The robotics laboratory of a technical college teaches gripping to groups of students who share one bought hand that nobody may open. It needs 3D-printed, servo-driven, five-finger robotic hands on a pedestal, which students can program, watch at work and mend.

The hand makes a fist, points, and closes round a can or an uneven object without exact programming. Thumb, index and middle finger obey separate commands. The thumb also comes across the palm to meet the index fingertip. A switch on the hand stops all motion, and a jammed digit must stop pushing without help from the control computer.

The hands stand on open benches indoors and spend summers in a hot store room. The laboratory has 5 V, 10 A adapters with 5.5 x 2.1 mm barrel plugs. Its computers offer an I²C bus and an enable line on four-pin GX12 cables.

The college workshop has filament and resin printers, a laser cutter, a lathe, a mill, sheet-metal tools and an electronics bench. It buys in moulding, casting, powder printing, circuit boards, fasteners and hobby parts.

| Need | Target or limit |
|---|---|
| Volume | 20 a year |
| Payload, gripped can | 0.25 kg |
| Wrist to middle fingertip | 160 to 200 mm |
| Height, fingers straight | 500 mm at most |
| Foot | within a 150 mm circle |
| Mass | 700 g at most |
| Open to closed, empty | 0.5 s at most |
| Power in an ordinary grip | 15 W |
| Stability with payload | stands on a 10° slope |
| Jammed digit goes limp | within 3 s |
| Storage | up to 50 °C |
| Changing a broken finger | 30 min, hand tools |
| Parts and materials | €150 a hand |

The designer's answer:

**What the can asks of one finger**

As the load case I put the can's whole weight on one finger, square to its base bone and halfway along it. With a 49 mm bone that is 2.45 N x 24.5 mm = 0.060 N m at the knuckle. A line passing 6.5 mm from the pin needs 9.2 N for this, and about 1.4 N more against a return spring. So I want well over 10.6 N of line pull.

The middle finger's bones are 49, 24 and 22 mm long. That puts its tip 179 mm above the wrist.

**Keeping the weight low**

Motors in the palm would give short lines. But four standard servos side by side are 80 mm wide and 37 mm deep, which fills the space where the can belongs. They would also raise 220 g by some 140 mm.

With the servos in the forearm, I estimate 600 g centred 150 mm up. The can adds 250 g at about 350 mm, so the loaded centre is 210 mm up. A 10° slope moves it 37 mm. The can, some 40 mm in front, adds 12 mm, or 10 mm toward the nearest edge of the feet. Six feet on a 60 mm radius give that edge at 56 mm, against 47 mm needed. Servos in the palm would make it 53 mm.

The disc is therefore 135 mm across; at 110 mm, with the feet equally far from its rim, the edge would be at 45 mm. An aluminium disc would steady the hand, but its extra 100 g or more would use up the mass allowance.

**Four servos in one frame**

Stacked singly, four servos need two more rows of 49.5 mm and make the hand 539 mm tall. Two by two on one face, neighbouring shafts are 20.8 mm apart while each horn sweeps 20 mm, so the horns collide. I put the servos in like a chequerboard, two from each side. Shafts on one face are then 20.8 mm apart across and 69.7 mm along. The frame is 49 mm wide, and the mechanism stays in view.

**Arm or spool**

A spool of 10 mm radius would pull harder, but 31.5 mm of line takes half a turn: 0.6 s at 300°/s. A plain horn with the line tied at 18 mm takes in the same length over 123°, in 0.41 s. The next hole, at 15.5 mm, could never take in more than 31 mm.

At its rated 0.27 N m, a servo pulls at least 15 N, against the 10.6 N needed before friction. At the shut end the index line passes only 7.9 mm from the shaft, so a stalled servo (0.83 N m) can pull 105 N. The braided line holds 350 N.

**Three joints on one line**

A motor at each joint would cost too much and weigh down the fingers. Rigid links would fix the joint angles, so the finger couldn't follow an uneven object. One closing line runs through all the bones, and an elastic cord along the back opens them.

The joints' lever arms set the order of bending. The line passes 6.5, 3.6 and 2.3 mm from the three pins, and the cord 3.5, 4.2 and 3.5 mm. The cord is weakest against the line at the base, so a free finger bends there first and at its end last. That makes it wrap what it meets.

The horn's second arm pays out an opening line as the first pulls in. By full bend it has paid out more than the bend takes up, so the cord ends no tighter than it began.

**Ring and little finger share**

At rated torque I take a third of stall current: four standard servos at 0.57 A and a micro servo at 0.4 A make 2.7 A, or 13 W. A fifth standard servo makes it 16 W, over the limit, and costs more. So ring and little finger share one. Their closing line is a loop through a polished steel ring on the horn, and either finger goes on when the other has stopped. Each gets about 7.5 N, so neither could carry the can alone.

**A thumb that doesn't pull itself round**

The thumb bends by a line from the fourth forearm servo and swings through 100° by a micro servo. At rated torque the line carries at least 17 N, and it climbs outward to the thumb at about 45°. If it passed 10 mm beside the swing axis, the level part of its pull, 12 N, would load the micro servo with 0.12 N m against a rating of 0.10. I lead it through an eye on the axis, and let the thumb bend in a plane through that axis.

The line's thrust goes into a PTFE washer and a steel pin on the palm's lower lug. The micro servo's horn is keyed in the upper lug but free along the axis, so its shaft carries no thrust.

**Bones and frames from the printer**

Moulds for nine bone shapes can't be paid for from twenty hands at €150. Filament printing suits the volume. PLA creeps near its softening point of 55 to 60 °C, too close to the store room, so everything printed is PETG.

The loaded pieces above the pedestal are printed so that their layers run along their main load: bones and palm on their backs, the servo frame on one rail, the wrist on its rear face. The palm is an arched lattice, about 8 mm thick at the wrist and 5 mm near the fingers. Pin holes and line eyes are drilled after printing. Lines turn on eye mouths of 3 mm radius.

The hinges are slotted steel screws with plain shanks, M3 at the base and M2 beyond. They need no bearings or glue.

**Power, leads and stopping**

Servos with built-in current feedback would take most of the budget. I use plain metal-gear hobby servos and measure their current on one board in the foot. The model has only this board's connectors; its pulse driver, current monitors and fuses are specified but must still be laid out. All five stalled draw 8 A, within the adapter's 10 A. A rocker switch cuts the supply to every drive.

The computer loads current limits before it enables the servos. From then on, a mean of 1 A over a second (0.7 A for the swing) cuts the pulses without the computer.

The servo leads run down the forearm into the column through a 27 x 8 mm slot, with most of their slack folded under a rubber band. The micro servo's lead is clamped to its flank and crosses to the palm in a free arch, so it doesn't bend at the boot.

**Assembly and mending**

The barrel socket goes into the empty column first, while a spanner can swing on its nut. Then come the other panel parts, the servo frame and the servos. The palm gets its digits and wrist on the bench, and the whole hand slides onto the forearm. The board goes in on the bottom cover. Horns are fitted with the servos at their open ends, and the lines are tied last.

To change a finger, one unties its line and cord and unscrews its base pin. The middle finger's pin is reached through the ring finger's tongue, so the ring finger must come off first.

**Check against the brief**

- Payload: a middle or index finger needs 10.6 of 15 N before friction. Friction at the eyes and knuckles is still to be measured; if it takes more than the 4.4 N left, the finger servos must be stronger. The thumb's swing misses: I estimate 0.11 to 0.16 N m against 0.10 rated. I expect it to give way by 3 to 12°; whether the can stays is to be tested. Before release the swing needs a servo rated for at least 0.16 N m, with its room, current limit and share of the 15 W worked out, and must then hold the 250 g can. The model still has the micro servo rated at 0.10 N m.
- Hand length: met, 179 mm (160 to 200). Height: met, 440 mm (500 at most). Foot: met, 135 mm (150 at most).
- Mass: 600 g estimated against 700 g; not shown until the sliced prints and bought parts are added up.
- Closing: 0.41 s at the servo's free speed; to be tested with lines fitted.
- Power: 13 W calculated; to be tested.
- Slope: 47 mm against 56 mm calculated; to be tested.
- Jammed digit: specified for about 1 s; to be tested once the board has its circuit. Some servos hold their place without pulses, so both kinds are specified as ones that go limp.
- Switch, supply and bus connections: met, by a 10 A rocker for 8 A, a 5.5 x 2.1 mm socket and a four-pin GX12 socket.
- Separate commands: thumb, index and middle finger have a servo each, but need the board's circuit.
- Fist and pointing: shown in the model's movements; these and the grip on an uneven object are to be tried on a built hand.
- Thumb to index fingertip: to be tested.
- Storage: PETG chosen for it; to be tested under cord tension.
- Finger change: to be tested, the middle finger being the slow one.
- Cost: not costed; the parts list must be priced against €150 before release. Hobby servos, the shared servo, printed bones and plain pins serve it.

Weak spots I accept: a pinch holds only some 30 g by estimate, a straight fingertip won't carry the can, and only the cord resists a push on a finger's back.

design.py (build123d, millimetres) builds the pieces and their assembly, and ends with product, the parts list, where each made piece names the folder of its shop programs. Its other words: bodies: what moves as one, the first standing still; joins: how the copies of a body hold; joints: a tree, each at 0 in the pose drawn; holds_by: the pair that keeps a setting, or hand, or load; stops: copies that meet at the end of a range; couples: gears, screws, belts and cables; cables: drawn only; order: each copy with the way it comes from, and how far; show: about six seconds of the product at work; in_place: wound, tied or threaded where it sits; yearly: how many are made in a year; spec: the ratings, loads, sizes and flows of such a product; drives: what moves each axis; tools: tool points with their payload. Part 1 of 3:

FILE: design.py
"""A printed five-finger hand on a pedestal: four servos in the forearm pull its lines, a micro servo swings its thumb."""

import math
from collections import namedtuple

from build123d import *

# z runs from the foot to the fingertips, x toward the little finger; the back of the hand faces -y.

UP = (Align.CENTER, Align.CENTER, Align.MIN)
DOWN = (Align.CENTER, Align.CENTER, Align.MAX)
PLAY = 0.2  # a side, where one print is pushed into another
LEAD_IN = 0.5

# Pan-head tapping screws, ISO 7049: thread, head, head height, pilot hole, clearance hole, counterbore
Screw = namedtuple("Screw", "d head high pilot clear bore")
ST29 = Screw(2.9, 5.5, 2.4, 2.3, 3.3, 6.2)
ST22 = Screw(2.2, 4.2, 1.8, 1.9, 2.6, 4.8)
ST20 = Screw(2, 3.8, 1.66, 1.6, 2.2, 4.4)  # as packed with a micro servo
M3 = Screw(3, 5.6, 2.4, 2.5, 3.2, 6.2)  # pan-head machine screws, ISO 7045
M2 = Screw(2, 4, 1.6, 1.6, 2.2, 4.4)
FRAME_SCREW_L, SHORT_SCREW_L, BOARD_SCREW_L, MICRO_SCREW_L = 13, 9.5, 6.5, 8
PAST_TIP = 1.5  # a pilot hole is so much deeper than its screw

# Hinge pins are slotted headless screws with a plain shank, DIN 427: thread, length, length of thread, pitch, pilot hole
Pin = namedtuple("Pin", "d long thread pitch pilot")
STOUT_PIN, THIN_PIN, SWING_PIN = Pin(3, 16, 3.6, 0.5, 2.6), Pin(2, 12, 2.5, 0.4, 1.7), Pin(3, 10, 3.6, 0.5, 2.6)

# The thumb's line runs round the plain shoulder of a slotted pan-head screw, DIN 923 M3x10
Shouldered = namedtuple("Shouldered", "d thread pitch pilot shoulder long head high")
GUIDE_SCREW = Shouldered(3, 4.5, 0.5, 2.6, 4, 10, 7, 1.8)

# Hobby servos. The ears' underside is z = 0, the shaft is z, the lead leaves at +x through a rubber boot.
Servo = namedtuple("Servo", "long wide ears ear_t pitch across hole up down nose collar collar_h gear spline spline_h teeth screw screw_l boot wire")
STANDARD = Servo(40.4, 20, 54.5, 2.5, 49.5, 10, 4.4, 10, 26.7, 10.1, 13, 1.6, 10, 5.9, 3.8, 25, M3, 6, (2.5, 6, 4), 1.4)
MICRO = Servo(22.8, 12.2, 32.3, 2.5, 27.8, 0, 2.1, 6.8, 15.9, 6.1, 11.6, 4, 5.6, 4.8, 3, 21, M2, 4, (1, 4.8, 2.6), 1.1)
SERVO_PLAY = 0.5
LEAD_ABOVE_FLOOR, SHAFT_IN, TOOTH = 4, 3, 0.25
CASE_SCREW_INSET, CASE_SCREW_HEAD, CASE_SCREW_SUNK = 2.5, 3.4, 1.4
Horn = namedtuple("Horn", "arms reach thick root tip holes hole")
FINGER_HOLE, THUMB_HOLE = 18, 15.5  # where the lines are tied
LINE_HORN = Horn(2, 20, 2.5, 8, 4.6, (8, 10.5, 13, THUMB_HOLE, FINGER_HOLE), 1.4)
SWING_HORN = Horn(1, 11, 1.5, 5, 5, (5, 7, 9), 1)  # its arm is cut short
HORN_WALL = 1.2

# Pedestal
DISC_D, DISC_T, DISC_EDGE = 135, 6, 2
FEET, FEET_R, FOOT_D, FOOT_SOLE, FOOT_H, FOOT_SUNK = 6, 60, 10, 8.4, 3, 2  # rubber feet, sunk in the disc
DISC_Z = FOOT_H - FOOT_SUNK
COLUMN_W, COLUMN_D, COLUMN_R, COLUMN_TOP = 47, 44, 6, 99
FLARE, FLARE_TOP, FLARE_BLEND = 9.5, 20, 15
RECESS_W, RECESS_Y, RECESS_Z = 31, 10, 80  # the open top of the column, where the leads go in
WALL, EAVES_Z, RIDGE_Z, RIDGE_W = 2.5, 59, 77, 6  # the room inside the column
SLOT_W, SLOT_D, SLOT_PITCH = 27, 8, 5  # the leads' way into that room
BAY_W, BAY_Z = 52, 13  # room for the board
COVER_W, COVER_D, COVER_T, COVER_R = 58, 56, 4, 5
COVER_SCREWS = [(x, y) for x in (-14, 14) for y in (-23, 23)]
COVER_SEAT = DISC_Z + COVER_T + PLAY
COVER_CLAMP = 1.5
FOOT_SCREW_Z, FOOT_SCREW_X = (86, 94), 20.9
# In the far wall the barrel socket stands alone in the middle, where a spanner from below swings 60 degrees on its nut;
# over it are the GX12 socket, whose nut is outside, and the switch. Both sockets' necks have two flats that key them
PANEL_HOLE, PANEL_FLATS, JACK_Z, UPPER_X, UPPER_Z = 12.2, 11.2, 32, 9.5, 50
SWITCH_CUT = (19.2, 13)  # rocker switch 21 x 15

# Barrel socket DC-099
JACK_FLANGE, JACK_NECK, JACK_L, JACK_MOUTH, JACK_PIN, JACK_TAGS, JACK_TAG_L, PANEL_NUT = 13.8, 12, 14, 6.3, 2, (0, 4), 4.5, 14
NECK_FLATS = 11

# GX12 socket with four pins
BUS_FRONT, BUS_BACK, BUS_CUP, BUS_FLANGE, BUS_BORE = 9.5, 6.5, 3.5, 15, 9.6
BUS_PIN_R = 2.7

# Rocker switch
SWITCH_RIM, SWITCH_DEPTH, SWITCH_TABS, SWITCH_TAB_L, SWITCH_TILT = (21, 15, 2), 12.5, (0, 7), 7.5, 10

# Servo board
BOARD_W, BOARD_D, BOARD_T, BOARD_R = 49, 37, 1.6, 3
BOARD_HOLES, BOARD_HOLE = [(x, y) for x in (-21, 21) for y in (-15, 15)], 2.7
BOSS_D, BOSS_H = 5.5, 3.6
BOARD_Z = COVER_SEAT + BOSS_H
BOARD_TOP = BOARD_Z + BOARD_T
PIN_PITCH, HEADER_PIN, HEADER_HOLE, HEADER_TAIL, HEADER_OUT, PLUG_H, CONTACT = 2.54, 0.64, 1.0, 3, 6, 14, 0.62
HEADER_PITCH, HEADER_Y = 6, -11.5
HEADER_X = [-13.5 + n * HEADER_PITCH for n in range(5)]
TERMINAL_AT, TERMINAL_PITCH, TERMINAL_HOLE = (13, 4.5), 5, 1.3
XH_AT, XH_PITCH, XH_HOLE, XH_PLUG_H = (-4, 13), 2.5, 0.95, 9.5
XH_PINS = [(k - 1.5) * XH_PITCH for k in range(4)]

# Servo bed
BED_W, BED_T, RAIL_D, RAIL_R, BED_TOP = 49, 14, 24, 2.5, 208
SERVO_X, RIB_Z = 10.4, 152.5  # the columns of servos, and the rib between their rows
SHAFT_OFF = STANDARD.pitch / 2 + STANDARD.long / 2 - STANDARD.nose  # from that rib to a shaft
WINDOW_W = 2 * SERVO_X + STANDARD.wide + SERVO_PLAY
FOOT_TONGUE_W, FOOT_TONGUE_Z = 34, 81
TONGUE_W, TONGUE_TOP = 40, 224
KEY_W, KEY_H = 9, 2  # the wrist's keys run in the tongue's edges
EAR_SCREWS = [(-SERVO_X + STANDARD.across / 2, RIB_Z + STANDARD.pitch), (-SERVO_X + STANDARD.across / 2, RIB_Z),
              (SERVO_X + STANDARD.across / 2, RIB_Z), (SERVO_X - STANDARD.across / 2, RIB_Z - STANDARD.pitch)]
NOTCH_W, NOTCH_X, NOTCH_DEEP = 8, 11, 5.2  # lets a servo's boot and its folded lead through the web
GUIDES = {1: (-1.5, 219, 212.5), -1: (18.5, 201, 198.5)}  # a post for each row: x, z of its eyes, z where its foot begins
GUIDE_W, GUIDE_FOOT = 6.4, 9.5
GUIDE_ROOT, GUIDE_FILLET = 12, 2  # its line pulls an upper post sideways, and no rail backs it: so it widens to a filleted foot
EYE_HIGH = {1: 24.5, -1: 29}  # a post's eyes for the closing (1) and the opening line (-1), from the bed's middle
EYE_D, EYE_R, EYE_FLARE, EYE_L = 1.8, 3, 55, 5  # an eye's throat, the radius and angle of its flared mouths, and its length
SIDES = [Rot(0, 0, 0), Rot(0, 0, 180)]  # the far side of the forearm is like the near one

# Wrist frame
WRIST_W, WRIST_D, WRIST_TOP, BAR_Z, WRIST_WINDOW, WRIST_EDGE = 63, 20, 261, 251, 51, 2
WRIST_SCREW_Z, WRIST_SCREW_X = (212.5, 220), 22.6
BAR_OPENINGS = [(1, 256, 13, 6, 15), (18.5, 260, 12, 7, 0), (-16.5, 261, 6, 9, 0)]  # x, z, length, width, slant
TAB_X, TAB_W, TAB_T, TAB_SCREW_Z, HEEL_H, HEEL_SLOPE = 25.5, 12, 6, 255.5, 7.5, 4.5  # the palm's tabs, and the heels that they hang from
BAR_EYES = [("index", -1), ("index", 1), ("middle", 1), ("middle", -1), ("ring", -1), ("ring", 1), ("little", 1), ("little", -1)]
BAR_EYE_PITCH, BAR_EYE_Y = 4.5, 2.4

# Palm: an arched lattice
ARCH_R, ARCH_Z, PALM_T, PALM_THINS = 200, 272, 7.6, 10  # the inner arch lies PALM_THINS higher, so the shell thins toward the fingers
PALM_EDGE = 1.3
PALM_RIM = [(31.5, 250, 2), (31.5, 269, 30), (42.5, 296, 25), (41, 315.5, 3.5), (34, 315.5, 3), (26, 309, 8), (13, 325, 3), (1.5, 314.5, 7.5),
            (-12, 328, 3), (-25, 317, 8), (-37, 327, 3), (-44.5, 325, 3), (-43.5, 305, 40), (-37.5, 277, 60), (-27.5, 250, 2)]  # x, z, radius
PALM_CELLS = [[(-18, 303, 2.5), (-19, 280, 3.5), (3, 284, 2.5)],
              [(-14.5, 272, 2.2), (0, 265.5, 25), (17, 265.5, 1.8), (3, 277.5, 12), (-6, 277.5, 6)],
              [(21, 270, 2.5), (30, 278.5, 12), (33.5, 290.5, 3.5), (21, 288.5, 4)]]
LEAD_OVAL = (-31, 294.5, 7, 12, 0)  # x, z, length, width, slant; the micro servo's lead comes out here
PALM_OVALS = [(10.5, 281.3, 11, 9, -25), (9.5, 295, 17, 9.5, -12), (23, 303, 10.5, 8, 25), (-2.5, 306.5, 8, 4.6, 0),
              (-21.5, 309, 9, 6, 0), LEAD_OVAL, (-21.5, 276, 5.6, 5.6, 0)]
NIP_Y, NIP_Z, NIP_R, NIP_H, NIP_TURN = -2.6, 290.4, 2, 3.2, -17  # two round jaws in that oval's foot, between which the lead is pressed
PALM_SLITS = [(25, 266.8, 10, 2.6, 20), (-40.3, 315, 6.5, 2.2, 90), (38.7, 303.5, 6, 2, 90), BAR_OPENINGS[2]]
FIN_STEP, FIN_EDGE, FIN_ROOT, FIN_TAIL, FIN_KEEL, FIN_GROOVE = 0.7, 2.4, 5, 8, 24, 18  # keel and groove are measured back from the knuckle
CORD_ENTRY = (-33, 0, 3.5)  # where an elastic cord dives into the palm's inner face, from its knuckle

# Knuckles: a tongue between two bulbous cheeks. x runs along a bone, y along its pin, z toward the palm side.
# Width and radius of the cheeks, pin to back, tongue's width, pin to the fork's floor, pin to the line, pin to the cord on the tongue's drum,
# pin to the cord's channel, the pin, the notch in the back, full bend, pin to the mouth of the line's channel in the tongue, and how far that mouth dips.
# Where the channel comes down steeply, its mouth dips so that the lip keeps 1.5 mm under the flat that stops the next bone
# The cord's arm is 0.55 of the line's at a base, 1.2 at a middle and 1.5 at an end knuckle, so a finger shuts from its base outward
Knuckle = namedtuple("Knuckle", "wide bulb back tongue crotch arm cord duct pin notch bend mouth dip", defaults=[0])
BASE = Knuckle(23, 11, 9, 7, 10, 6.5, 3.5, 2, STOUT_PIN, 2, 90, 6.8)
MIDDLE = Knuckle(18, 8, 6.8, 6, 7, 3.6, 4.2, 4, THIN_PIN, 0, 100, 4.9)
END = Knuckle(14, 6.2, 5.2, 5.4, 5.5, 2.3, 3.5, 3, THIN_PIN, 0, 90, 3.3)
SMALL_BASE = Knuckle(19.5, 9.8, 8, 6, 9, 6, 3.5, 2, STOUT_PIN, 2, 90, 6.3)
SMALL_MIDDLE = Knuckle(15, 6.8, 5.8, 5.4, 6, 3.3, 3.9, 3.5, THIN_PIN, 0, 100, 4.6, 0.7)
SMALL_END = Knuckle(12.5, 5.6, 4.8, 5.4, 5, 2.2, 3.4, 2.6, THIN_PIN, 0, 90, 3.2)
THUMB_END = SMALL_MIDDLE._replace(dip=1.6)
SIDE_PLAY, RIM_PLAY, STOP_PLAY, BACK_NOTCH = 0.3, 0.5, 0.1, 4
PIN_SNUG, PIN_PLAY, PIN_IN = 0.1, 0.2, 0.6  # a pin is snug in the cheeks and free in the tongue; its shank stops PIN_IN deep in the far cheek
LINE_D, CORD_D = 0.5, 1.5  # braided polyethylene line of 350 N, and braided elastic cord of 2 mm as it is when stretched
CHANNEL, ROOF, LIP = 2, 0.3, 1.8  # the line's square channel: its roof lies just over the line and ends in round lips
CORD_WAY, GROOVE_W = 2.2, 2.4
DRUM_REACH = 3.6  # the fingers' large drums are oval, so that the middle finger's pin passes ahead of the ring finger's drum
KNOT_D, KNOT_X, KNOT_FLOOR, KNOT_HOLE = 4.6, 6.5, 1, 2.6  # the knots' pocket in a tip, beyond its fork, and its hole through the back
BEAD_D, BEAD_HOLE, BEAD_Z = 3, 0.8, 5.4  # a line is tied round a bead, since its knot alone would slip through the channel
RING_D, RING_WIRE = 6.5, 1.5  # the polished ring in which the loop for ring and little finger slides
CROWN, BELLY = 0.8, 3.3  # so much of a bone's rounded back is cut flat, to print on; so much lies over its channel
Bone = namedtuple("Bone", "long waist near far side", defaults=[1])  # side: the cheek that its pin goes in at
INDEX_BASE_BONE = Bone(43, 13.5, BASE, MIDDLE, -1)
LONG_BASE_BONE = Bone(49, 13.5, BASE, MIDDLE)
MIDDLE_BONE = Bone(24, 12.5, MIDDLE, END)
TIP_BONE = Bone(22, 9.5, END, None)
LITTLE_BASE_BONE = Bone(39, 11, SMALL_BASE, SMALL_MIDDLE)
LITTLE_MIDDLE_BONE = Bone(20, 10.5, SMALL_MIDDLE, SMALL_END)
LITTLE_TIP_BONE = Bone(21, 8, SMALL_END, None)
THUMB_BASE_BONE = Bone(25, 13, SMALL_BASE, THUMB_END)
THUMB_TIP_BONE = Bone(22, 9.5, THUMB_END, None)

# Thumb carrier. Its origin is on the swing axis; x points to the thumb, z up.
# Its floor stands on a PTFE washer on the palm's lower lug and turns on a steel pin there: these take the pull of the thumb's line.
# The micro servo stands in it shaft up, and its horn is keyed in the upper lug, free along the axis
SWING_AT, SWING_POSE, SWING_RANGE = (-37, 15.5, 283), 32, (0, 100)
CARRIER_SIDE, CARRIER_HEEL, CARRIER_BLOCK, CARRIER_NOSE = 8.5, 11, 19.8, 26.5
CARRIER_TOP, CARRIER_NECK, CARRIER_SKIRT, CARRIER_FLOOR, CARRIER_EDGE = 20, 14, 8, 11.5, 1.5
NECK_W, NECK_R = 12, 3
POCKET_SIDE = (MICRO.wide + SERVO_PLAY) / 2
MICRO_SEAT, HEEL_POST, FLOOR_CUT = 10, 6.5, 4.8  # the servo's ears, the post under the inner one, and the corner that the line passes
POCKET_FLOOR = MICRO_SEAT - MICRO.down - SERVO_PLAY
# The thumb bends in a plane through the swing axis, so that neither its line nor a push on its pad turns the micro servo
THUMB_KNUCKLE, THUMB_DIP, THUMB_FIN = (48, 0, 19.5), 8, 28
THUMB_TAIL = [(-8, 10, 4), (-16, -8, 3), (-THUMB_FIN, -10, 3), (1 - THUMB_FIN, -21, 3), (-16, -18, 5), (-4, -SMALL_BASE.back, 3)]  # x, z, radius
GUIDE_AT, GUIDE_BOSS, GUIDE_BOSS_L = (-12, -11), 7, 15  # the guide screw's place from the knuckle, and its boss
CORD_BAR_AT, CORD_BAR_D = (-1, -6.5), 2.6  # a bar across the fin's slot keeps the cord close to the drum
WASHER_D, WASHER_HOLE, WASHER_T, SWING_PIN_IN = 7, 3.2, 0.5, 1.2  # the thrust washer, and how deep the pin's shank lies in the floor
LOWER_LUG_D, UPPER_LUG_D, LUG_T, LUG_GAP, LUG_FOOT, HORN_PLAY = 11, 13, 5, 0.5, (-43, -34), 0.1
LOWER_LUG_TOP = SWING_AT[2] - CARRIER_FLOOR - WASHER_T
UPPER_LUG_Z = SWING_AT[2] + MICRO_SEAT + MICRO.up + MICRO.collar_h + LUG_GAP
# On a leg under the lower lug the closing line passes an eye on the swing axis, which is wide enough for the swing pin; the opening line's eye is beside it
THUMB_EYE_Z, THUMB_EYE_W, THUMB_EYE_D, EYE_BESIDE, EYE_LEG = 252, 9, 3.4, (-1, 5.5), (3.5, 8)
# The lead clamp squeezes the micro servo's lead against the servo's flank, so that it never bends at the boot
CLAMP_T, CLAMP_JAW, CLAMP_LIP, CLAMP_SCREW_X, LEAD_SQUEEZED, LEAD_RISES = 3.6, (-3, 3), 2, 4, 0.9, 3  # the jaw's x and z; where the lead turns up

# Leads, knots and the band
WIRE_D, POWER_D, BUS_D = STANDARD.wire, 2, 1
LINE_KNOT = 2
KNOT_OPEN = 4  # with a digit open, the knot between its opening line and its cord lies so far over the last eye
HANK_Y = -(COLUMN_D / 2 + 1.5 * WIRE_D + 0.4)  # the leads stand on edge on the column's front
BAND_Z, BAND_H, BAND_T, BAND_SPAN = 63, 4.5, 1.2, (-16, 19)
FLAT, EDGE, WOUND = (1, 0, 0), (0, 1, 0), (0, 0, -1)  # how the wires of a lead lie side by side
BEND = 3.35  # of a wire, in diameters
SLOT_Y = -RECESS_Y - 0.5 - SLOT_D / 2
WRAP_X, WRAP_Y, WRAP_FRONT = COLUMN_W / 2 + 1, COLUMN_D / 2 + 1, HANK_Y - 2.3 * WIRE_D
MICRO_LEAD_Z = MICRO_SEAT - MICRO.down + LEAD_ABOVE_FLOOR
MICRO_LEAD_Y, MICRO_LOOP = -(MICRO.wide + MICRO.wire) / 2, (-12.5, -8.5)  # the lead turns back round the servo's end, onto its flank
# From the clamp to the oval the micro servo's lead is parted into its three wires and stands in a free arch, 57 mm long, which never bends tighter than 6.5 mm.
# Its corners on the carrier and in the palm
ARCH_ON_CARRIER = [(3.5, -9.5, 18, (-1, -0.2, 0)), (-1, -10, 24, (-0.5, -0.85, 0)), (-5.5, -7.8, 23.5, (-0.55, -0.85, 0))]
ARCH_IN_PALM = [(-28.6, 6.5, 296.5, (0.8, 0.3, -0.5)), (-29.9, 1.4, 291, (0.1, 0.2, -1))]
LEAD_ARCH_R = 7
TERMINAL_WIRE_Z = BOARD_TOP + 3.6
JACK_TAG_Y, SWITCH_TAB_Y = COLUMN_D / 2 - JACK_L - JACK_TAG_L, COLUMN_D / 2 - SWITCH_DEPTH - SWITCH_TAB_L


def finger_plane(x, y, z, fan):
    return Plane((x, y, z), x_dir=(math.sin(math.radians(fan)), 0, math.cos(math.radians(fan))), z_dir=(0, 1, 0)).location


CARRIER_PLACE = Pos(SWING_AT) * Rot(0, 0, 180 - SWING_POSE)
THUMB_ON_CARRIER = Pos(THUMB_KNUCKLE) * Rot(0, THUMB_DIP, 0)
MICRO_ON_CARRIER = Pos(0, 0, MICRO_SEAT) * Rot(0, 0, 180)

# Digits: the base knuckle's place, the fin's length, the bones, how far the digit leans back when open, and the servo that pulls it
Digit = namedtuple("Digit", "root fin bones over puller")
DIGITS = {
    "index": Digit(finger_plane(-42.7, 0, 343, -18), 43, (INDEX_BASE_BONE, MIDDLE_BONE, TIP_BONE), 13, "index"),
    "middle": Digit(finger_plane(-12, -2, 345, 1.5), 41, (LONG_BASE_BONE, MIDDLE_BONE, TIP_BONE), 6, "middle"),
    "ring": Digit(finger_plane(14.4, -2, 339, 5), 39.5, (LONG_BASE_BONE, MIDDLE_BONE, TIP_BONE), 0, "ring"),
    "little": Digit(finger_plane(39.7, -1.5, 324.5, 14.5), 36.5, (LITTLE_BASE_BONE, LITTLE_MIDDLE_BONE, LITTLE_TIP_BONE), 15, "ring"),
    "thumb": Digit(CARRIER_PLACE * THUMB_ON_CARRIER, THUMB_FIN, (THUMB_BASE_BONE, THUMB_TIP_BONE), 0, "thumb"),
}
FINGERS = ("index", "middle", "ring", "little")

# Forearm servos: side, row (1 upper, -1 lower), the closing arm's angle from its guide with the digit open and shut, the share of that way as drawn,
# and the lines' hole in the horn. One arm of a horn pulls a finger shut, the other pulls it open. Ring and little finger share a servo:
# their closing line is one loop that slides through a ring tied to the horn, so either goes on shutting when the other has met the object
Puller = namedtuple("Puller", "side row open shut curl hole")
PULLERS = {
    "thumb": Puller(1, -1, 32, 103, 0.06, THUMB_HOLE),
    "index": Puller(0, 1, 16, 139, 0.22, FINGER_HOLE),
    "middle": Puller(1, 1, 16, 133, 0.14, FINGER_HOLE),
    "ring": Puller(0, -1, 29, 142, 0.15, FINGER_HOLE),
}


# ---------------------------------------------------------------- places

def point(place, *at):
    return (place * Pos(*at)).position


def heading(place, *way):
    return (point(place, *way) - place.position).normalized()


def polar(r, angle):
    return Vector(r * math.cos(math.radians(angle)), r * math.sin(math.radians(angle)))


def facing(at, way):
    """A place whose z points that way."""
    return Plane(at, z_dir=way).location


def far_knuckle(bone):
    """The next pin lies nearer the back, so that the back of the finger is straight."""
    return Pos(bone.long, 0, bone.far.back - bone.near.back)


def bends(name):
    """Each knuckle's angle with the digit open, as drawn, and shut."""
    digit = DIGITS[name]
    ends = [(0 if k else -digit.over, bone.near.bend) for k, bone in enumerate(digit.bones)]
    return [(low, low + PULLERS[digit.puller].curl * (high - low), high) for low, high in ends]


def bone_places(name):
    digit, places = DIGITS[name], []
    place = digit.root
    for bone, (low, bend, high) in zip(digit.bones, bends(name)):
        places.append(place * Rot(0, -bend, 0))
        place = places[-1] * far_knuckle(bone) if bone.far else None
    return places


def servo_place(p):
    return SIDES[p.side] * Plane((-p.row * SERVO_X, -BED_T / 2, RIB_Z + p.row * SHAFT_OFF), x_dir=(0, 0, p.row), z_dir=(0, -1, 0)).location


def post_eye(side, row, pull):
    """Where a closing (1) or an opening line (-1) goes into the eye of its post, and where it comes out toward the wrist."""
    x, z, foot = GUIDES[row]
    return [point(SIDES[side], x, -EYE_HIGH[pull], z + way * EYE_L / 2) for way in (-1, 1)]


def bar_eye(name, pull):
    x = (BAR_EYES.index((name, pull)) - (len(BAR_EYES) - 1) / 2) * BAR_EYE_PITCH
    return [Vector(x, BAR_EYE_Y, z) for z in (BAR_Z, WRIST_TOP)]


def horn_angle(p):
    return p.open + p.curl * (p.shut - p.open)


def horn_place(p):
    """Its x is the closing arm."""
    guide = point(servo_place(p).inverse(), *post_eye(p.side, p.row, 1)[0])
    return servo_place(p) * Rot(0, 0, math.degrees(math.atan2(guide.Y, guide.X)) + horn_angle(p))


def horn_top(s):
    return s.up + s.collar_h + s.spline_h + HORN_WALL


def ring_place(p):
    """The sharing ring lies on the horn, tied to the closing arm's hole; its x points to the guide."""
    hole = horn_place(p) * Pos(p.hole, 0, horn_top(STANDARD) + RING_WIRE / 2)
    guide = point(hole.inverse(), *post_eye(p.side, p.row, 1)[0])
    return hole * Rot(0, 0, math.degrees(math.atan2(guide.Y, guide.X))) * Pos((RING_D + LINE_D) / 2, 0, 0)


def thumb_eye(pull):
    return [Vector(*SWING_AT[:2], THUMB_EYE_Z + z) + Vector(EYE_BESIDE if pull < 0 else (0, 0)) for z in (0, EYE_L)]


def ear_holes(s):
    return [(s.nose - s.long / 2 + way * s.pitch / 2, y) for way in (-1, 1) for y in sorted({-s.across / 2, s.across / 2})]


def cord_exit(k):
    """How far before its pin the cord's channel opens into the groove of a tongue."""
    return k.bulb + 0.7


def line_exit(k):
    """The end of the roof of the line's channel in a tongue."""
    return Vector(-k.mouth, 0, k.arm + ROOF - k.dip)


def drum(k):
    """The round floor of a tongue's groove, which line and cord run on: how far its centre lies to the palm side of the pin, and its radius."""
    palm_side, back = k.arm - LINE_D / 2, k.cord - CORD_D / 2
    return (palm_side - back) / 2, (palm_side + back) / 2


def cord_bore(digit):
    """The ends of a finger's cord bore in the palm: over the inner face, and in the groove on the back."""
    a, b = (point(digit.root, *at) for at in (CORD_ENTRY, (-FIN_GROOVE, 0, -digit.bones[0].near.duct)))
    past = (b - a).normalized() * 2
    return a - past, b + past


def pin_seat(bone):
    """Where the shank of a bone's pin stops; its z points to the slotted end."""
    return facing((0, -bone.side * (bone.near.tongue / 2 + SIDE_PLAY + PIN_IN), 0), (0, bone.side, 0))


FEET_PLACES = [Pos(*polar(FEET_R, 90 + 360 * n / FEET)) * Pos(0, 0, FOOT_H) for n in range(FEET)]
# The middle finger's pin and its driver pass through the ring finger's tongue
PIN_PASSAGE, PIN_PASSAGE_D = [point(DIGITS["middle"].root, 0, share * BASE.wide, 0) for share in (1.5, 0.5)], BASE.pin.d + 2 * PLAY
BUS_PINS = [polar(BUS_PIN_R, 45 + 90 * k) for k in range(4)]
CASE_SCREWS = [(x, y, -STANDARD.down + CASE_SCREW_SUNK) for x in (STANDARD.nose - CASE_SCREW_INSET, STANDARD.nose - STANDARD.long + CASE_SCREW_INSET)
               for y in (CASE_SCREW_INSET - STANDARD.wide / 2, STANDARD.wide / 2 - CASE_SCREW_INSET)]
SWING_HORN_PLACE = Pos(SWING_AT) * Pos(0, 0, MICRO_SEAT) * Rot(0, 0, -90)
SWING_PIN_SEAT = facing((0, 0, SWING_PIN_IN - CARRIER_FLOOR), (0, 0, -1))
FOOT_SCREW_PLACES = [facing((way * FOOT_SCREW_X, 0, z), (way, 0, 0)) for way in (-1, 1) for z in FOOT_SCREW_Z]
WRIST_SCREW_PLACES = [facing((way * WRIST_SCREW_X, 0, z), (way, 0, 0)) for way in (-1, 1) for z in WRIST_SCREW_Z]
TAB_SCREW_PLACES = [facing((way * TAB_X, WRIST_D / 2, TAB_SCREW_Z), (0, 1, 0)) for way in (-1, 1)]
EAR_SCREW_PLACES = [side * facing((x, -BED_T / 2 - STANDARD.ear_t, z), (0, -1, 0)) for side in SIDES for x, z in EAR_SCREWS]
COVER_SCREW_PLACES = [facing((x, y, COVER_SEAT - COVER_CLAMP), (0, 0, -1)) for x, y in COVER_SCREWS]
BOARD_SCREW_PLACES = [Pos(x, y, BOARD_TOP) for x, y in BOARD_HOLES]
MICRO_SCREWS = [MICRO_ON_CARRIER * Pos(x, y, MICRO.ear_t) for x, y in ear_holes(MICRO)]
CLAMP_SCREWS = [facing((way * CLAMP_SCREW_X, -POCKET_SIDE - CLAMP_T, (POCKET_FLOOR - CARRIER_FLOOR) / 2), (0, -1, 0)) for way in (-1, 1)]
GUIDE_SEAT = THUMB_ON_CARRIER * facing((GUIDE_AT[0], GUIDE_BOSS_L / 2 + PLAY - GUIDE_SCREW.long, GUIDE_AT[1]), (0, 1, 0))  # where its shoulder stops
JACK_PLACE = Plane((0, COLUMN_D / 2, JACK_Z), x_dir=(0, 0, 1), z_dir=(0, 1, 0)).location
BUS_PLACE = Plane((-UPPER_X, COLUMN_D / 2 - WALL, UPPER_Z), x_dir=(-1, 0, 0), z_dir=(0, 1, 0)).location
SWITCH_PLACE = Plane((UPPER_X, COLUMN_D / 2, UPPER_Z), x_dir=(0, 0, -1), z_dir=(0, 1, 0)).location
TERMINAL_PLACE = Pos(*TERMINAL_AT, BOARD_TOP) * Rot(0, 0, -90)
XH_PLACE = Pos(*XH_AT, BOARD_TOP)


# ---------------------------------------------------------------- features that several pieces share

def cut_bore(a, b, d, past=0.0):
    """A straight hole from a to b, and past both."""
    a, b = Vector(a), Vector(b)
    with Locations(facing((a + b) / 2, b - a)):
        Cylinder(d / 2, (b - a).length + 2 * past, mode=Mode.SUBTRACT)


def cut_mouths(places, d):
    """The lead-in of a hole that starts at each place and runs along its -z."""
    with Locations(*[place * Pos(0, 0, -LEAD_IN) for place in places]):
        Cone(d / 2 - 0.05, d / 2 + 2 * LEAD_IN, 2 * LEAD_IN + 0.05, align=UP, mode=Mode.SUBTRACT)


def cut_eye(a, b, d=EYE_D):
    """A line's hole from a to b. Both mouths flare like a trumpet's, so that the line runs on a radius."""
    throat, long, flare = d / 2, (b - a).length, polar(EYE_R, EYE_FLARE)
    mouth = throat + EYE_R - flare.X
    with BuildSketch(Plane(facing(a, b - a) * Plane.XZ.location)) as outline:
        with BuildLine():
            Polyline((mouth, 0), (mouth, -LEAD_IN), (0, -LEAD_IN), (0, long + LEAD_IN), (mouth, long + LEAD_IN), (mouth, long))
            RadiusArc((mouth, long), (throat, long - flare.Y), -EYE_R)
            Line((throat, long - flare.Y), (throat, flare.Y))
            RadiusArc((throat, flare.Y), (mouth, 0), -EYE_R)
        make_face()
    revolve(outline.sketch, Axis(a, b - a), mode=Mode.SUBTRACT)


def cut_pilots(places, screw, long):
    with Locations(*places):
        Cylinder(screw.pilot / 2, long + PAST_TIP, align=DOWN, mode=Mode.SUBTRACT)


def cut_screw_seats(places, screw, clamp):
    """A counterbore over each place, and a clearance hole under it."""
    with Locations(*places):
        Cylinder(screw.bore / 2, 2 * screw.head, align=UP, mode=Mode.SUBTRACT)
        Cylinder(screw.clear / 2, clamp, align=DOWN, mode=Mode.SUBTRACT)


def section(x, wide, top, belly, full):
    """A bone's outline at x; full is 2 for an ellipse, and more for a squarer one."""
    ring = [polar(1, 360 * k / 16 - 90) for k in range(16)]
    ring = [p / (abs(p.X) ** full + abs(p.Y) ** full) ** (1 / full) for p in ring]
    points = [(x, p.X * wide / 2, (top + belly) / 2 + p.Y * (belly - top) / 2) for p in ring]
    return Face(Wire([Edge.make_spline(points, periodic=True, parameters=list(range(17)))]))


def sections(rows, start=0.0, end=0.0, full=2.2):
    """Outlines through rows (x, width, back, belly) that flow into each other; start and end are the depths of domes."""
    def dome(row, depth):
        x, wide, top, belly = row
        mid, half = (top + belly) / 2, (belly - top) / 2
        return [(x + depth * p.Y, wide * p.X, mid - half * p.X, mid + half * p.X) for p in (polar(1, a) for a in (20, 38, 54, 68, 79))] if depth else []

    between = []
    for a, b in zip(rows, rows[1:]):
        steps = max(round((b[0] - a[0]) / 3.5), 1)
        for t in (k / steps for k in range(steps)):
            ease = t * t * (3 - 2 * t)
            between.append((a[0] + (b[0] - a[0]) * t, *(u + (v - u) * ease for u, v in zip(a[1:], b[1:]))))
    return [section(*row, full) for row in dome(rows[0], -start)[::-1] + between + [rows[-1]] + dome(rows[-1], end)]


def cut_tongue(k, at, over=0):
    """Leaves the tongue of a knuckle, with a stop at each end of its bend."""
    far, rim, room = 3 * k.bulb, k.crotch - RIM_PLAY, k.bulb + RIM_PLAY
    side = Plane(at * Plane.XZ.location)
    shut = [polar(k.crotch - STOP_PLAY, k.bend) + polar(along, k.bend + 90) for along in (0, 0.9 * k.bulb + 0.4)]
    nose = [polar(k.crotch, -over) + polar(along, -over - 90) for along in (0.1 * k.back, 0.5 * k.back)]
    with BuildSketch(side) as swept:  # what the fork's floor sweeps
        Polygon((0, 0), (0, -far), (far, -far), (far, far), shut[1] + polar(far, k.bend), shut[1], shut[0], align=None)
        Circle(rim, mode=Mode.SUBTRACT)
        Polygon((0, 0), (0, -rim), polar(rim, -62 - over / 2), nose[1], nose[0], polar(rim, 12 - over), align=None, mode=Mode.SUBTRACT)
    extrude(swept.sketch, amount=k.wide, both=True, mode=Mode.SUBTRACT)
    for way in (1, -1):
        with BuildSketch(side.offset(way * k.tongue / 2)) as cheek:  # room for a cheek
            Circle(room)
            edge = polar(room, k.bend + 90)
            Polygon((0, 0), (0, -far), (far, -far), (far, far), edge + polar(far, k.bend), edge, align=None)
        extrude(cheek.sketch, amount=k.wide, dir=side.z_dir * way, mode=Mode.SUBTRACT)
    cut_bore(point(at, 0, -k.tongue, 0), point(at, 0, k.tongue, 0), k.pin.d + PIN_PLAY)
    cut_mouths([at * facing((0, way * (k.tongue / 2 + 0.2), 0), (0, way, 0)) for way in (1, -1)], k.pin.d + PIN_PLAY)


def cut_groove(k, at, back):
    """The groove for line and cord round a tongue's drum; it runs on so far along the back."""
    far, mouth, (centre, radius) = 2 * k.bulb, line_exit(k), drum(k)
    under, over = GROOVE_W / 2 - k.duct, mouth.Z - CHANNEL
    with BuildSketch(Plane(at * Plane.XZ.location)) as groove:
        Polygon((0, under), (-back, under), (-back, -far), (far, -far), (far, far), (mouth.X, far), (mouth.X, over), (0, over), align=None)
        with Locations((0, centre)):
            Ellipse(min(radius, DRUM_REACH), radius, mode=Mode.SUBTRACT)
    extrude(groove.sketch, amount=GROOVE_W / 2, both=True, mode=Mode.SUBTRACT)


def cut_channel(a, b, at, lips=(LIP, LIP)):
    """The line's channel under a roof from a to b."""
    high = max(a.Z, b.Z) + 2 * LIP
    with BuildSketch(Plane(at * Plane.XZ.location)) as channel:
        Polygon((a.X - LEAD_IN, a.Z - CHANNEL), (a.X, a.Z - CHANNEL), (b.X, b.Z - CHANNEL), (b.X + LEAD_IN, b.Z - CHANNEL),
                (b.X + LEAD_IN, high), (a.X - LEAD_IN, high), align=None)
        add(rounded([(a.X, a.Z, lips[0]), (b.X, b.Z, lips[1]), (b.X, high, 0), (a.X, high, 0)]), mode=Mode.SUBTRACT)
    extrude(channel.sketch, amount=CHANNEL / 2, both=True, mode=Mode.SUBTRACT)


def cut_fork(bone):
    """The slot between the cheeks, and the pin's hole through them: plain as far as its seat, then a pilot for its thread."""
    k = bone.near
    half, flare = k.tongue / 2 + SIDE_PLAY, 0.8 * k.bulb
    with BuildSketch() as slot:  # its mouth flares, as a lead-in
        side = [(k.crotch, half), (-flare, half), (-flare - 4, half + 4 * LEAD_IN)]
        Polygon(*side, *[(x, -y) for x, y in side[::-1]], align=None)
    extrude(slot.sketch, amount=2 * k.bulb, both=True, mode=Mode.SUBTRACT)
    if k.notch:
        with Locations((k.crotch, 0, BACK_NOTCH - k.back)):
            Box(2 * k.notch, 2 * half, k.bulb, align=DOWN, mode=Mode.SUBTRACT)
    with Locations(pin_seat(bone)):
        Cylinder((k.pin.d + PIN_SNUG) / 2, k.wide, align=UP, mode=Mode.SUBTRACT)
        Cylinder(k.pin.pilot / 2, k.wide, align=DOWN, mode=Mode.SUBTRACT)
    cut_mouths([facing((0, bone.side * k.wide / 2, 0), (0, bone.side, 0))], k.pin.d + PIN_SNUG)


def line_roof(bone):
    """The ends of the roof of the line's channel, on a bone's palm side."""
    k = bone.near
    end = point(far_knuckle(bone), *line_exit(bone.far)) if bone.far else Vector(k.crotch + KNOT_X - KNOT_D / 2 + LEAD_IN, 0, BEAD_Z - k.back + CHANNEL / 2)
    return Vector(k.crotch, 0, k.arm + ROOF), end


def cord_channel(bone):
    """The ends of the elastic cord's channel, in a bone's back."""
    k = bone.near
    end = point(far_knuckle(bone), -cord_exit(bone.far), 0, -bone.far.duct) if bone.far else Vector(k.crotch + KNOT_X - KNOT_D / 3, 0, -k.duct)
    return Vector(k.crotch, 0, -k.duct), end


def build_bone(bone):
    k, top = bone.near, -bone.near.back - CROWN
    rows = [(0, k.wide, -k.bulb, k.bulb)]
    if bone.far:
        a, b = line_roof(bone)
        waist = min(1.7 * k.bulb, 0.55 * bone.long)
        head = (max(0.82 * bone.far.wide, bone.waist), top, far_knuckle(bone).position.Z + bone.far.crotch + CROWN)
        rows += [(waist, bone.waist, top, a.Z + (b.Z + bone.far.dip - a.Z) * (waist - a.X) / (b.X - a.X) + BELLY),
                 (bone.long - 0.5 * bone.far.bulb, *head), (bone.long + bone.far.crotch + 1, *head)]
    else:
        rows += [(bone.long - 0.7 * bone.waist, bone.waist, top + 0.3, bone.waist - k.back - 0.8)]
    with BuildPart() as part:
        loft(sections(rows, start=k.bulb, end=0 if bone.far else 0.7 * bone.waist))
        split(bisect_by=Plane.XY.offset(-k.back))
        cut_fork(bone)
        if bone.far:
            cut_tongue(bone.far, far_knuckle(bone))
            cut_groove(bone.far, far_knuckle(bone), cord_exit(bone.far))
        else:
            with Locations((k.crotch + KNOT_X, 0, KNOT_FLOOR - k.back)):
                Cylinder(KNOT_D / 2, 3 * k.bulb, align=UP, mode=Mode.SUBTRACT)
                Cylinder(KNOT_HOLE / 2, k.bulb, align=DOWN, mode=Mode.SUBTRACT)
        cut_channel(*line_roof(bone), Location(), (LIP, LIP if bone.far else 0))
        cut_bore(*cord_channel(bone), CORD_WAY, past=0.5)
    return part.part


def build_fin(digit, tail):
    """A fin that ends in the tongue of a base knuckle, about that knuckle's pin. The tail's corners run from the palm side round to the back."""
    k = digit.bones[0].near
    with BuildPart() as fin:
        with BuildSketch(Plane.XZ):
            add(rounded([*tail, (2 * k.bulb, -k.back, FIN_ROOT), (2 * k.bulb, k.crotch + 1, FIN_ROOT)]))
        extrude(amount=k.tongue / 2 + FIN_STEP, both=True)
        fillet(fin.faces().filter_by(Plane.XZ).edges(), FIN_EDGE)
        cut_tongue(k, Location(), digit.over)
    return fin.part


def build_finger_fin(digit):
    k, long = digit.bones[0].near, digit.fin
    with BuildPart() as fin:
        add(build_fin(digit, [(-0.5 * k.bulb, k.crotch + 1, 4 * k.bulb), (-long, FIN_TAIL, FIN_ROOT), (-long, -k.back, FIN_ROOT)]))
        with Locations((-FIN_KEEL, 0, 0)):  # behind its keel it stays inside the palm's shell
            Box(long, k.wide, 2 * k.bulb, align=(Align.MAX, Align.CENTER, Align.MIN), mode=Mode.SUBTRACT)
    return fin.part


def rounded(corners):
    """A polygon whose corners are x, y and a radius."""
    with BuildSketch(mode=Mode.PRIVATE) as outline:
        Polygon(*[(x, y) for x, y, r in corners], align=None)
        for x, y, r in corners:
            if r:
                fillet(outline.vertices().sort_by_distance((x, y, 0))[0], r)
    return outline.sketch


def draw_ovals(ovals, mode=Mode.ADD):
    for x, z, long, wide, slant in ovals:
        with Locations((x, z)):
            Ellipse(long / 2, wide / 2, rotation=slant, mode=mode)


def neck_outline(d, flats):
    """A panel socket's neck, or its hole: round, with two flats."""
    with BuildSketch(mode=Mode.PRIVATE) as outline:
        Circle(d / 2)
        Rectangle(2 * d, flats, mode=Mode.INTERSECT)
    return outline.sketch


def key_outline(way, play):
    """The key between wrist frame and bed, in plan; its flanks slope, to print without support."""
    x, half = TONGUE_W / 2 + play, KEY_W / 2 - play
    corners = [(x + 1, -half - 1), (x - KEY_H, KEY_H - half), (x - KEY_H, half - KEY_H), (x + 1, half + 1)]
    return [(way * u, way * v) for u, v in corners[::-1]]


# ---------------------------------------------------------------- printed pieces

def make_pedestal():
    room_w, room_d = COLUMN_W - 2 * WALL, COLUMN_D - 2 * WALL
    with BuildPart() as pedestal:
        with Locations((0, 0, DISC_Z)):
            Cylinder(DISC_D / 2, DISC_T, align=UP)
        rims = pedestal.edges().filter_by(GeomType.CIRCLE).sort_by(Axis.Z)
        fillet(rims[-1], DISC_EDGE)
        chamfer(pedestal.edges().group_by(Axis.Z)[0], LEAD_IN)
        with BuildSketch(Plane.XY.offset(DISC_Z + DISC_T)):
            RectangleRounded(COLUMN_W + 2 * FLARE, COLUMN_D + 2 * FLARE, COLUMN_R)
        with BuildSketch(Plane.XY.offset(FLARE_TOP)):
            RectangleRounded(COLUMN_W, COLUMN_D, COLUMN_R)
        loft()
        with BuildSketch(Plane.XY.offset(FLARE_TOP)):
            RectangleRounded(COLUMN_W, COLUMN_D, COLUMN_R)
        extrude(amount=COLUMN_TOP - FLARE_TOP)
        fillet(pedestal.edges().group_by(Axis.Z)[-1], DISC_EDGE)
        fillet(pedestal.edges().filter_by_position(Axis.Z, FLARE_TOP - 0.1, FLARE_TOP + 0.1), FLARE_BLEND)
        with BuildSketch(Plane.XY.offset(RECESS_Z)):  # recesses at the front and the back
            with GridLocations(0, 2 * RECESS_Y + COLUMN_D, 1, 2):
                RectangleRounded(RECESS_W, COLUMN_D, 2)
        extrude(amount=COLUMN_TOP, mode=Mode.SUBTRACT)
        with Locations((0, 0, FOOT_TONGUE_Z - 1)):  # socket for the bed
            Box(FOOT_TONGUE_W + 2 * PLAY, BED_T + 2 * PLAY, COLUMN_TOP, align=UP, mode=Mode.SUBTRACT)
        mouth = pedestal.faces().filter_by(Plane.XY).sort_by(Axis.Z)[-1].inner_wires()
        if mouth:
            chamfer(mouth[0].edges(), LEAD_IN)
        cut_screw_seats(FOOT_SCREW_PLACES, ST29, FOOT_SCREW_X - FOOT_TONGUE_W / 2)
        with BuildSketch(Plane.XY):  # the room inside
            RectangleRounded(room_w, room_d, COLUMN_R - WALL)
        with BuildSketch(Plane.XY.offset(EAVES_Z)):
            RectangleRounded(room_w, room_d, COLUMN_R - WALL)
        with BuildSketch(Plane.XY.offset(RIDGE_Z)):
            RectangleRounded(RIDGE_W, room_d - 1, RIDGE_W / 3)
        loft(ruled=True, mode=Mode.SUBTRACT)
        for z, wide in ((0, BAY_W), (BAY_Z, BAY_W), (BAY_Z + (BAY_W - room_w) * 0.6, room_w)):
            with BuildSketch(Plane.XY.offset(z)):
                RectangleRounded(wide, room_d, COLUMN_R - WALL)
        loft(ruled=True, mode=Mode.SUBTRACT)
        with BuildSketch(Plane.XY.offset(EAVES_Z)):  # the leads' slot
            with Locations((0, -RECESS_Y - 0.5 - SLOT_D / 2)):
                RectangleRounded(SLOT_W, SLOT_D, 2)
        extrude(amount=RECESS_Z - EAVES_Z + 1, mode=Mode.SUBTRACT)
        with BuildSketch():  # rebate for the cover
            RectangleRounded(COVER_W + 4 * PLAY, COVER_D + 4 * PLAY, COVER_R + 2 * PLAY)
        extrude(amount=COVER_SEAT, mode=Mode.SUBTRACT)
        cut_pilots(COVER_SCREW_PLACES, ST29, SHORT_SCREW_L)
        with Locations(*FEET_PLACES):
            Cylinder(FOOT_D / 2 + PLAY, FOOT_H, align=DOWN, mode=Mode.SUBTRACT)
        with BuildSketch(Plane(JACK_PLACE), Plane(BUS_PLACE)):  # the far wall's cut-outs
            add(neck_outline(PANEL_HOLE, PANEL_FLATS))
        extrude(amount=WALL + 1, both=True, mode=Mode.SUBTRACT)
        with Locations(SWITCH_PLACE):
            Box(*SWITCH_CUT, WALL + 1, align=DOWN, mode=Mode.SUBTRACT)
    return pedestal.part


def make_bottom_cover():
    with BuildPart() as cover:
        with BuildSketch(Plane.XY.offset(COVER_SEAT - COVER_T)):
            RectangleRounded(COVER_W, COVER_D, COVER_R)
        extrude(amount=COVER_T)
        chamfer(cover.faces().filter_by(Plane.XY).edges(), LEAD_IN)
        with Locations(*[(x, y, COVER_SEAT) for x, y in BOARD_HOLES]):
            Cylinder(BOSS_D / 2, BOSS_H, align=UP)
        cut_pilots(BOARD_SCREW_PLACES, ST22, BOARD_SCREW_L)
        cut_screw_seats(COVER_SCREW_PLACES, ST29, COVER_T)
    return cover.part


def make_servo_bed():
    with BuildPart() as bed:
        with BuildSketch(Plane.XY.offset(COLUMN_TOP)):  # two rails and the web between them
            RectangleRounded(BED_W, RAIL_D, RAIL_R)
            with GridLocations(0, BED_T + RAIL_D, 1, 2):
                Rectangle(WINDOW_W, RAIL_D, mode=Mode.SUBTRACT)
        extrude(amount=BED_TOP - COLUMN_TOP)
        with Locations((0, 0, FOOT_TONGUE_Z)):
            Box(FOOT_TONGUE_W, BED_T, COLUMN_TOP - FOOT_TONGUE_Z, align=UP)
        with Locations((0, 0, BED_TOP)):
            Box(TONGUE_W, BED_T, TONGUE_TOP - BED_TOP, align=UP)
        chamfer(bed.edges().group_by(Axis.Z)[0] + bed.edges().group_by(Axis.Z)[-1], 2 * LEAD_IN)
        with BuildSketch(Plane.XY.offset(BED_TOP)):
            for way in (1, -1):
                Polygon(*key_outline(way, 0), align=None)
        extrude(amount=TONGUE_TOP - BED_TOP, mode=Mode.SUBTRACT)
        with BuildSketch(Plane.XZ):  # a window for each row of standard servos, with notches for their leads
            for row in (1, -1):
                with Locations((0, RIB_Z + row * STANDARD.pitch / 2)):
                    Rectangle(WINDOW_W, STANDARD.long + SERVO_PLAY)
                with Locations(*[(x, RIB_Z + row * (SHAFT_OFF + STANDARD.nose)) for x in (-NOTCH_X, NOTCH_X)]):
                    SlotOverall(2 * NOTCH_DEEP, NOTCH_W, rotation=90)
        extrude(amount=RAIL_D, both=True, mode=Mode.SUBTRACT)
        cut_pilots(EAR_SCREW_PLACES + FOOT_SCREW_PLACES + WRIST_SCREW_PLACES, ST29, FRAME_SCREW_L)
        for side, way in enumerate((1, -1)):
            for row, (x, z, foot) in GUIDES.items():
                half = EYE_L / 2
                neck, head = EYE_HIGH[1] - half, EYE_HIGH[-1] + half
                with BuildSketch(Plane.YZ.offset(way * x)):  # a guide post
                    with BuildLine():
                        Polyline([(-way * u, v) for u, v in ((head, z + half), (neck, z + half), (BED_T / 2, foot + GUIDE_FOOT), (BED_T / 2, foot),
                                                             (neck, z - half), (head, z - half))])
                        ThreePointArc((-way * head, z - half), (-way * (head + half / 2), z), (-way * head, z + half))
                    make_face()
                extrude(amount=GUIDE_W / 2, both=True)
                if row > 0:  # an upper post's wide foot
                    for out, level, wide, high in ((BED_T / 2, foot + GUIDE_FOOT / 2, GUIDE_ROOT, GUIDE_FOOT), (neck, z, GUIDE_W, EYE_L)):
                        with BuildSketch(Plane.XZ.offset(way * out)), Locations((way * x, level)):
                            Rectangle(wide, high)
                    loft(ruled=True)
                    root = (way * x, -way * BED_T / 2, foot + GUIDE_FOOT / 2)
                    fillet(bed.edges().filter_by(Axis.Z).sort_by_distance(root)[:2], GUIDE_FILLET)
                for pull in EYE_HIGH:
                    cut_eye(*post_eye(side, row, pull))
    return bed.part

def make_wrist_frame():
    inner = TONGUE_W / 2 + PLAY
    with BuildPart() as wrist:
        with BuildSketch(Plane.XZ) as frame:
            Polygon((0, BAR_Z), (WRIST_WINDOW / 2, BAR_Z), (inner, TONGUE_TOP), (inner, BED_TOP), (BED_W / 2, BED_TOP),
                    (WRIST_W / 2, BAR_Z - 2), (WRIST_W / 2, WRIST_TOP), (0, WRIST_TOP), align=None)
            mirror(about=Plane.YZ)
            fillet(frame.vertices().filter_by_position(Axis.Y, BAR_Z - 0.1, BAR_Z + 0.1), 2)
        extrude(amount=WRIST_D / 2, both=True)
        with Locations((0, ARCH_R - WRIST_D / 2 - 0.1, BED_TOP)):  # its front is arched like the palm
            Cylinder(ARCH_R, WRIST_TOP, align=UP, mode=Mode.INTERSECT)
        flanks = wrist.edges().filter_by(lambda e: abs(e.center().X) > BED_W / 2 + 2 and e.center().Y < -2 and e.bounding_box().size.Z > 5)
        fillet(flanks, WRIST_EDGE)
        with BuildSketch(Plane.XY.offset(BED_TOP)):
            for way in (1, -1):
                Polygon(*key_outline(way, PLAY), align=None)
        extrude(amount=TONGUE_TOP - BED_TOP)
        cut_screw_seats(WRIST_SCREW_PLACES, ST29, WRIST_SCREW_X - TONGUE_W / 2 + KEY_H)
        with BuildSketch(Plane.XZ):
            draw_ovals(BAR_OPENINGS)
        extrude(amount=WRIST_D, mode=Mode.SUBTRACT)
        with Locations(*[(way * (TAB_X + 1), WRIST_D / 2, BAR_Z - PLAY) for way in (1, -1)]):  # seats for the palm's tabs
            Box(TAB_W + 2 + 2 * PLAY, 2 * TAB_T, WRIST_TOP, align=UP, mode=Mode.SUBTRACT)
        cut_pilots(TAB_SCREW_PLACES, ST29, FRAME_SCREW_L)
        for name, pull in BAR_EYES:
            cut_eye(*bar_eye(name, pull))
    return wrist.part


def build_lattice():
    crown = ARCH_R - WRIST_D / 2
    with BuildPart() as lattice:
        with BuildSketch(Plane.XZ):
            add(rounded(PALM_RIM))
            for cell in PALM_CELLS:
                add(rounded(cell), mode=Mode.SUBTRACT)
            draw_ovals(PALM_OVALS, Mode.SUBTRACT)
        extrude(amount=WRIST_D, both=True)
        with Locations((0, crown, ARCH_Z)):
            Sphere(ARCH_R, rotation=(0, 0, 90), mode=Mode.INTERSECT)
        with Locations((0, crown + PALM_T, ARCH_Z + PALM_THINS)):
            Sphere(ARCH_R, rotation=(0, 0, 90), mode=Mode.SUBTRACT)
        fillet(lattice.faces().filter_by(GeomType.SPHERE).sort_by(Axis.Y)[0].edges(), PALM_EDGE)
        inner_rims = lattice.faces().filter_by(GeomType.SPHERE).sort_by(Axis.Y)[-1].inner_wires()
        fillet(inner_rims.sort_by_distance((LEAD_OVAL[0], 0, LEAD_OVAL[1]))[0].edges(), PALM_EDGE)
        with Locations(Pos(LEAD_OVAL[0], NIP_Y, NIP_Z + NIP_H / 2) * Rot(0, 0, NIP_TURN)), GridLocations(2 * NIP_R + LEAD_SQUEEZED, 0, 2, 1):
            Cylinder(NIP_R, 2 * NIP_H, align=DOWN)
        split(bisect_by=Plane.XY.offset(WRIST_TOP))
        with BuildSketch(Plane.XZ):
            draw_ovals(PALM_SLITS)
        extrude(amount=WRIST_D, both=True, mode=Mode.SUBTRACT)
    return lattice.part


def make_palm():
    x, y, z = SWING_AT
    fingers = [DIGITS[name] for name in FINGERS]
    lug_root = [(-WRIST_W / 2, -3), (2.5 - TAB_X, -3), (2.5 - TAB_X, WRIST_D / 2), (x + EYE_LEG[1], y + THUMB_EYE_W / 2)]
    with BuildPart() as palm:
        for way in (1, -1):  # a heel on the wrist frame, and a tab behind it
            with BuildSketch(Plane.XZ.offset(-WRIST_D / 2)):
                with Locations((way * TAB_X, WRIST_TOP)):
                    Rectangle(TAB_W, HEEL_H, align=(Align.CENTER, Align.MIN))
                chamfer(vertices().sort_by_distance((0, WRIST_TOP + HEEL_H, 0))[0], HEEL_SLOPE)  # the outer lines pass here
            extrude(amount=WRIST_D / 2 + 3)
            with BuildSketch(Plane.XZ.offset(-WRIST_D / 2)) as tab:
                with Locations((way * TAB_X, BAR_Z)):
                    Rectangle(TAB_W, WRIST_TOP - BAR_Z, align=(Align.CENTER, Align.MIN))
                chamfer(tab.vertices().group_by(Axis.Y)[0], 2 * LEAD_IN)
            extrude(amount=TAB_T)
        with Locations(*TAB_SCREW_PLACES):
            Cylinder(ST29.clear / 2, TAB_T, align=DOWN, mode=Mode.SUBTRACT)
        with BuildSketch(Plane.XY.offset(LOWER_LUG_TOP)):  # the lower lug bears the swing pin and the thrust washer
            with Locations((x, y)):
                Circle(LOWER_LUG_D / 2)
            Polygon(Vector(x, y) + polar(LOWER_LUG_D / 2, 215), *lug_root, Vector(x, y) + polar(LOWER_LUG_D / 2, 80), align=None)
        extrude(amount=-LUG_T)
        with BuildSketch(Plane.XY.offset(WRIST_TOP)):  # its root, on the heel
            Polygon((x + EYE_LEG[0], lug_root[-1][1]), (x + EYE_LEG[0], WRIST_D / 2), *lug_root, align=None)
        extrude(amount=LOWER_LUG_TOP - LUG_T - WRIST_TOP)
        with BuildSketch(Plane.XY.offset(THUMB_EYE_Z)):  # the eyes for the thumb's lines, and their leg
            with Locations((x, y)):
                SlotCenterPoint(Vector(EYE_BESIDE) / 2, EYE_BESIDE, THUMB_EYE_W)
                Rectangle(EYE_LEG[1], THUMB_EYE_W, align=(Align.MIN, Align.CENTER))
        extrude(amount=EYE_L)
        with Locations((x + EYE_LEG[0], WRIST_D / 2, THUMB_EYE_Z)):
            Box(EYE_LEG[1] - EYE_LEG[0], y + (THUMB_EYE_W - WRIST_D) / 2, WRIST_TOP - THUMB_EYE_Z, align=Align.MIN)
        cut_eye(*thumb_eye(1), THUMB_EYE_D)
        cut_eye(*thumb_eye(-1))
        cut_bore((x, y, LOWER_LUG_TOP - LUG_T), (x, y, LOWER_LUG_TOP), SWING_PIN.d + PIN_PLAY, past=1)
        cut_mouths([facing((x, y, LOWER_LUG_TOP - LUG_T + 0.2), (0, 0, -1))], SWING_PIN.d + PIN_PLAY)
        with BuildSketch(Plane.XY.offset(UPPER_LUG_Z)):  # the upper lug holds the horn's hub; the servo's spline comes in through its gap
            Polygon((x - UPPER_LUG_D / 2, y), (LUG_FOOT[0], -0.5), (LUG_FOOT[1], -0.5), (x + UPPER_LUG_D / 2, y), align=None)
            with Locations((x, y)):
                Circle(UPPER_LUG_D / 2)
                Circle(MICRO.spline / 2 + HORN_WALL + HORN_PLAY, mode=Mode.SUBTRACT)
                Rectangle(MICRO.spline + 2 * PLAY, UPPER_LUG_D, align=(Align.CENTER, Align.MIN), mode=Mode.SUBTRACT)
        extrude(amount=LUG_T)
        with BuildSketch(Plane(SWING_HORN_PLACE).offset(horn_top(MICRO) - SWING_HORN.thick - LUG_GAP)):  # the slot for the horn's arm
            end = SWING_HORN.reach - SWING_HORN.tip / 2 + PLAY
            SlotCenterPoint((end / 2, 0), (end, 0), SWING_HORN.tip + 2 * HORN_PLAY)
        extrude(amount=LUG_T, mode=Mode.SUBTRACT)
        cut_mouths([Pos(x, y, UPPER_LUG_Z + LUG_T)], MICRO.spline + 2 * (HORN_WALL + HORN_PLAY))
        add([digit.root * build_finger_fin(digit) for digit in fingers])
        add(build_lattice())
        for digit in fingers:  # ways for the line and the cord
            k = digit.bones[0].near
            mouth = line_exit(k)
            cut_groove(k, digit.root, FIN_GROOVE)
            cut_channel(Vector(-FIN_KEEL, 0, mouth.Z), mouth, digit.root)
            with BuildSketch(Plane(digit.root).offset(mouth.Z)):  # the line comes in at a slant, round these lips
                with Locations((-FIN_KEEL, 0)):
                    Rectangle(2 * LIP, CHANNEL + 2 * LIP)
                with Locations((LIP - FIN_KEEL, 0)), GridLocations(0, CHANNEL + 2 * LIP, 1, 2):
                    Circle(LIP, mode=Mode.SUBTRACT)
            extrude(amount=-CHANNEL, mode=Mode.SUBTRACT)
            cut_bore(*cord_bore(digit), CORD_WAY)
        cut_bore(*PIN_PASSAGE, PIN_PASSAGE_D)
    return palm.part
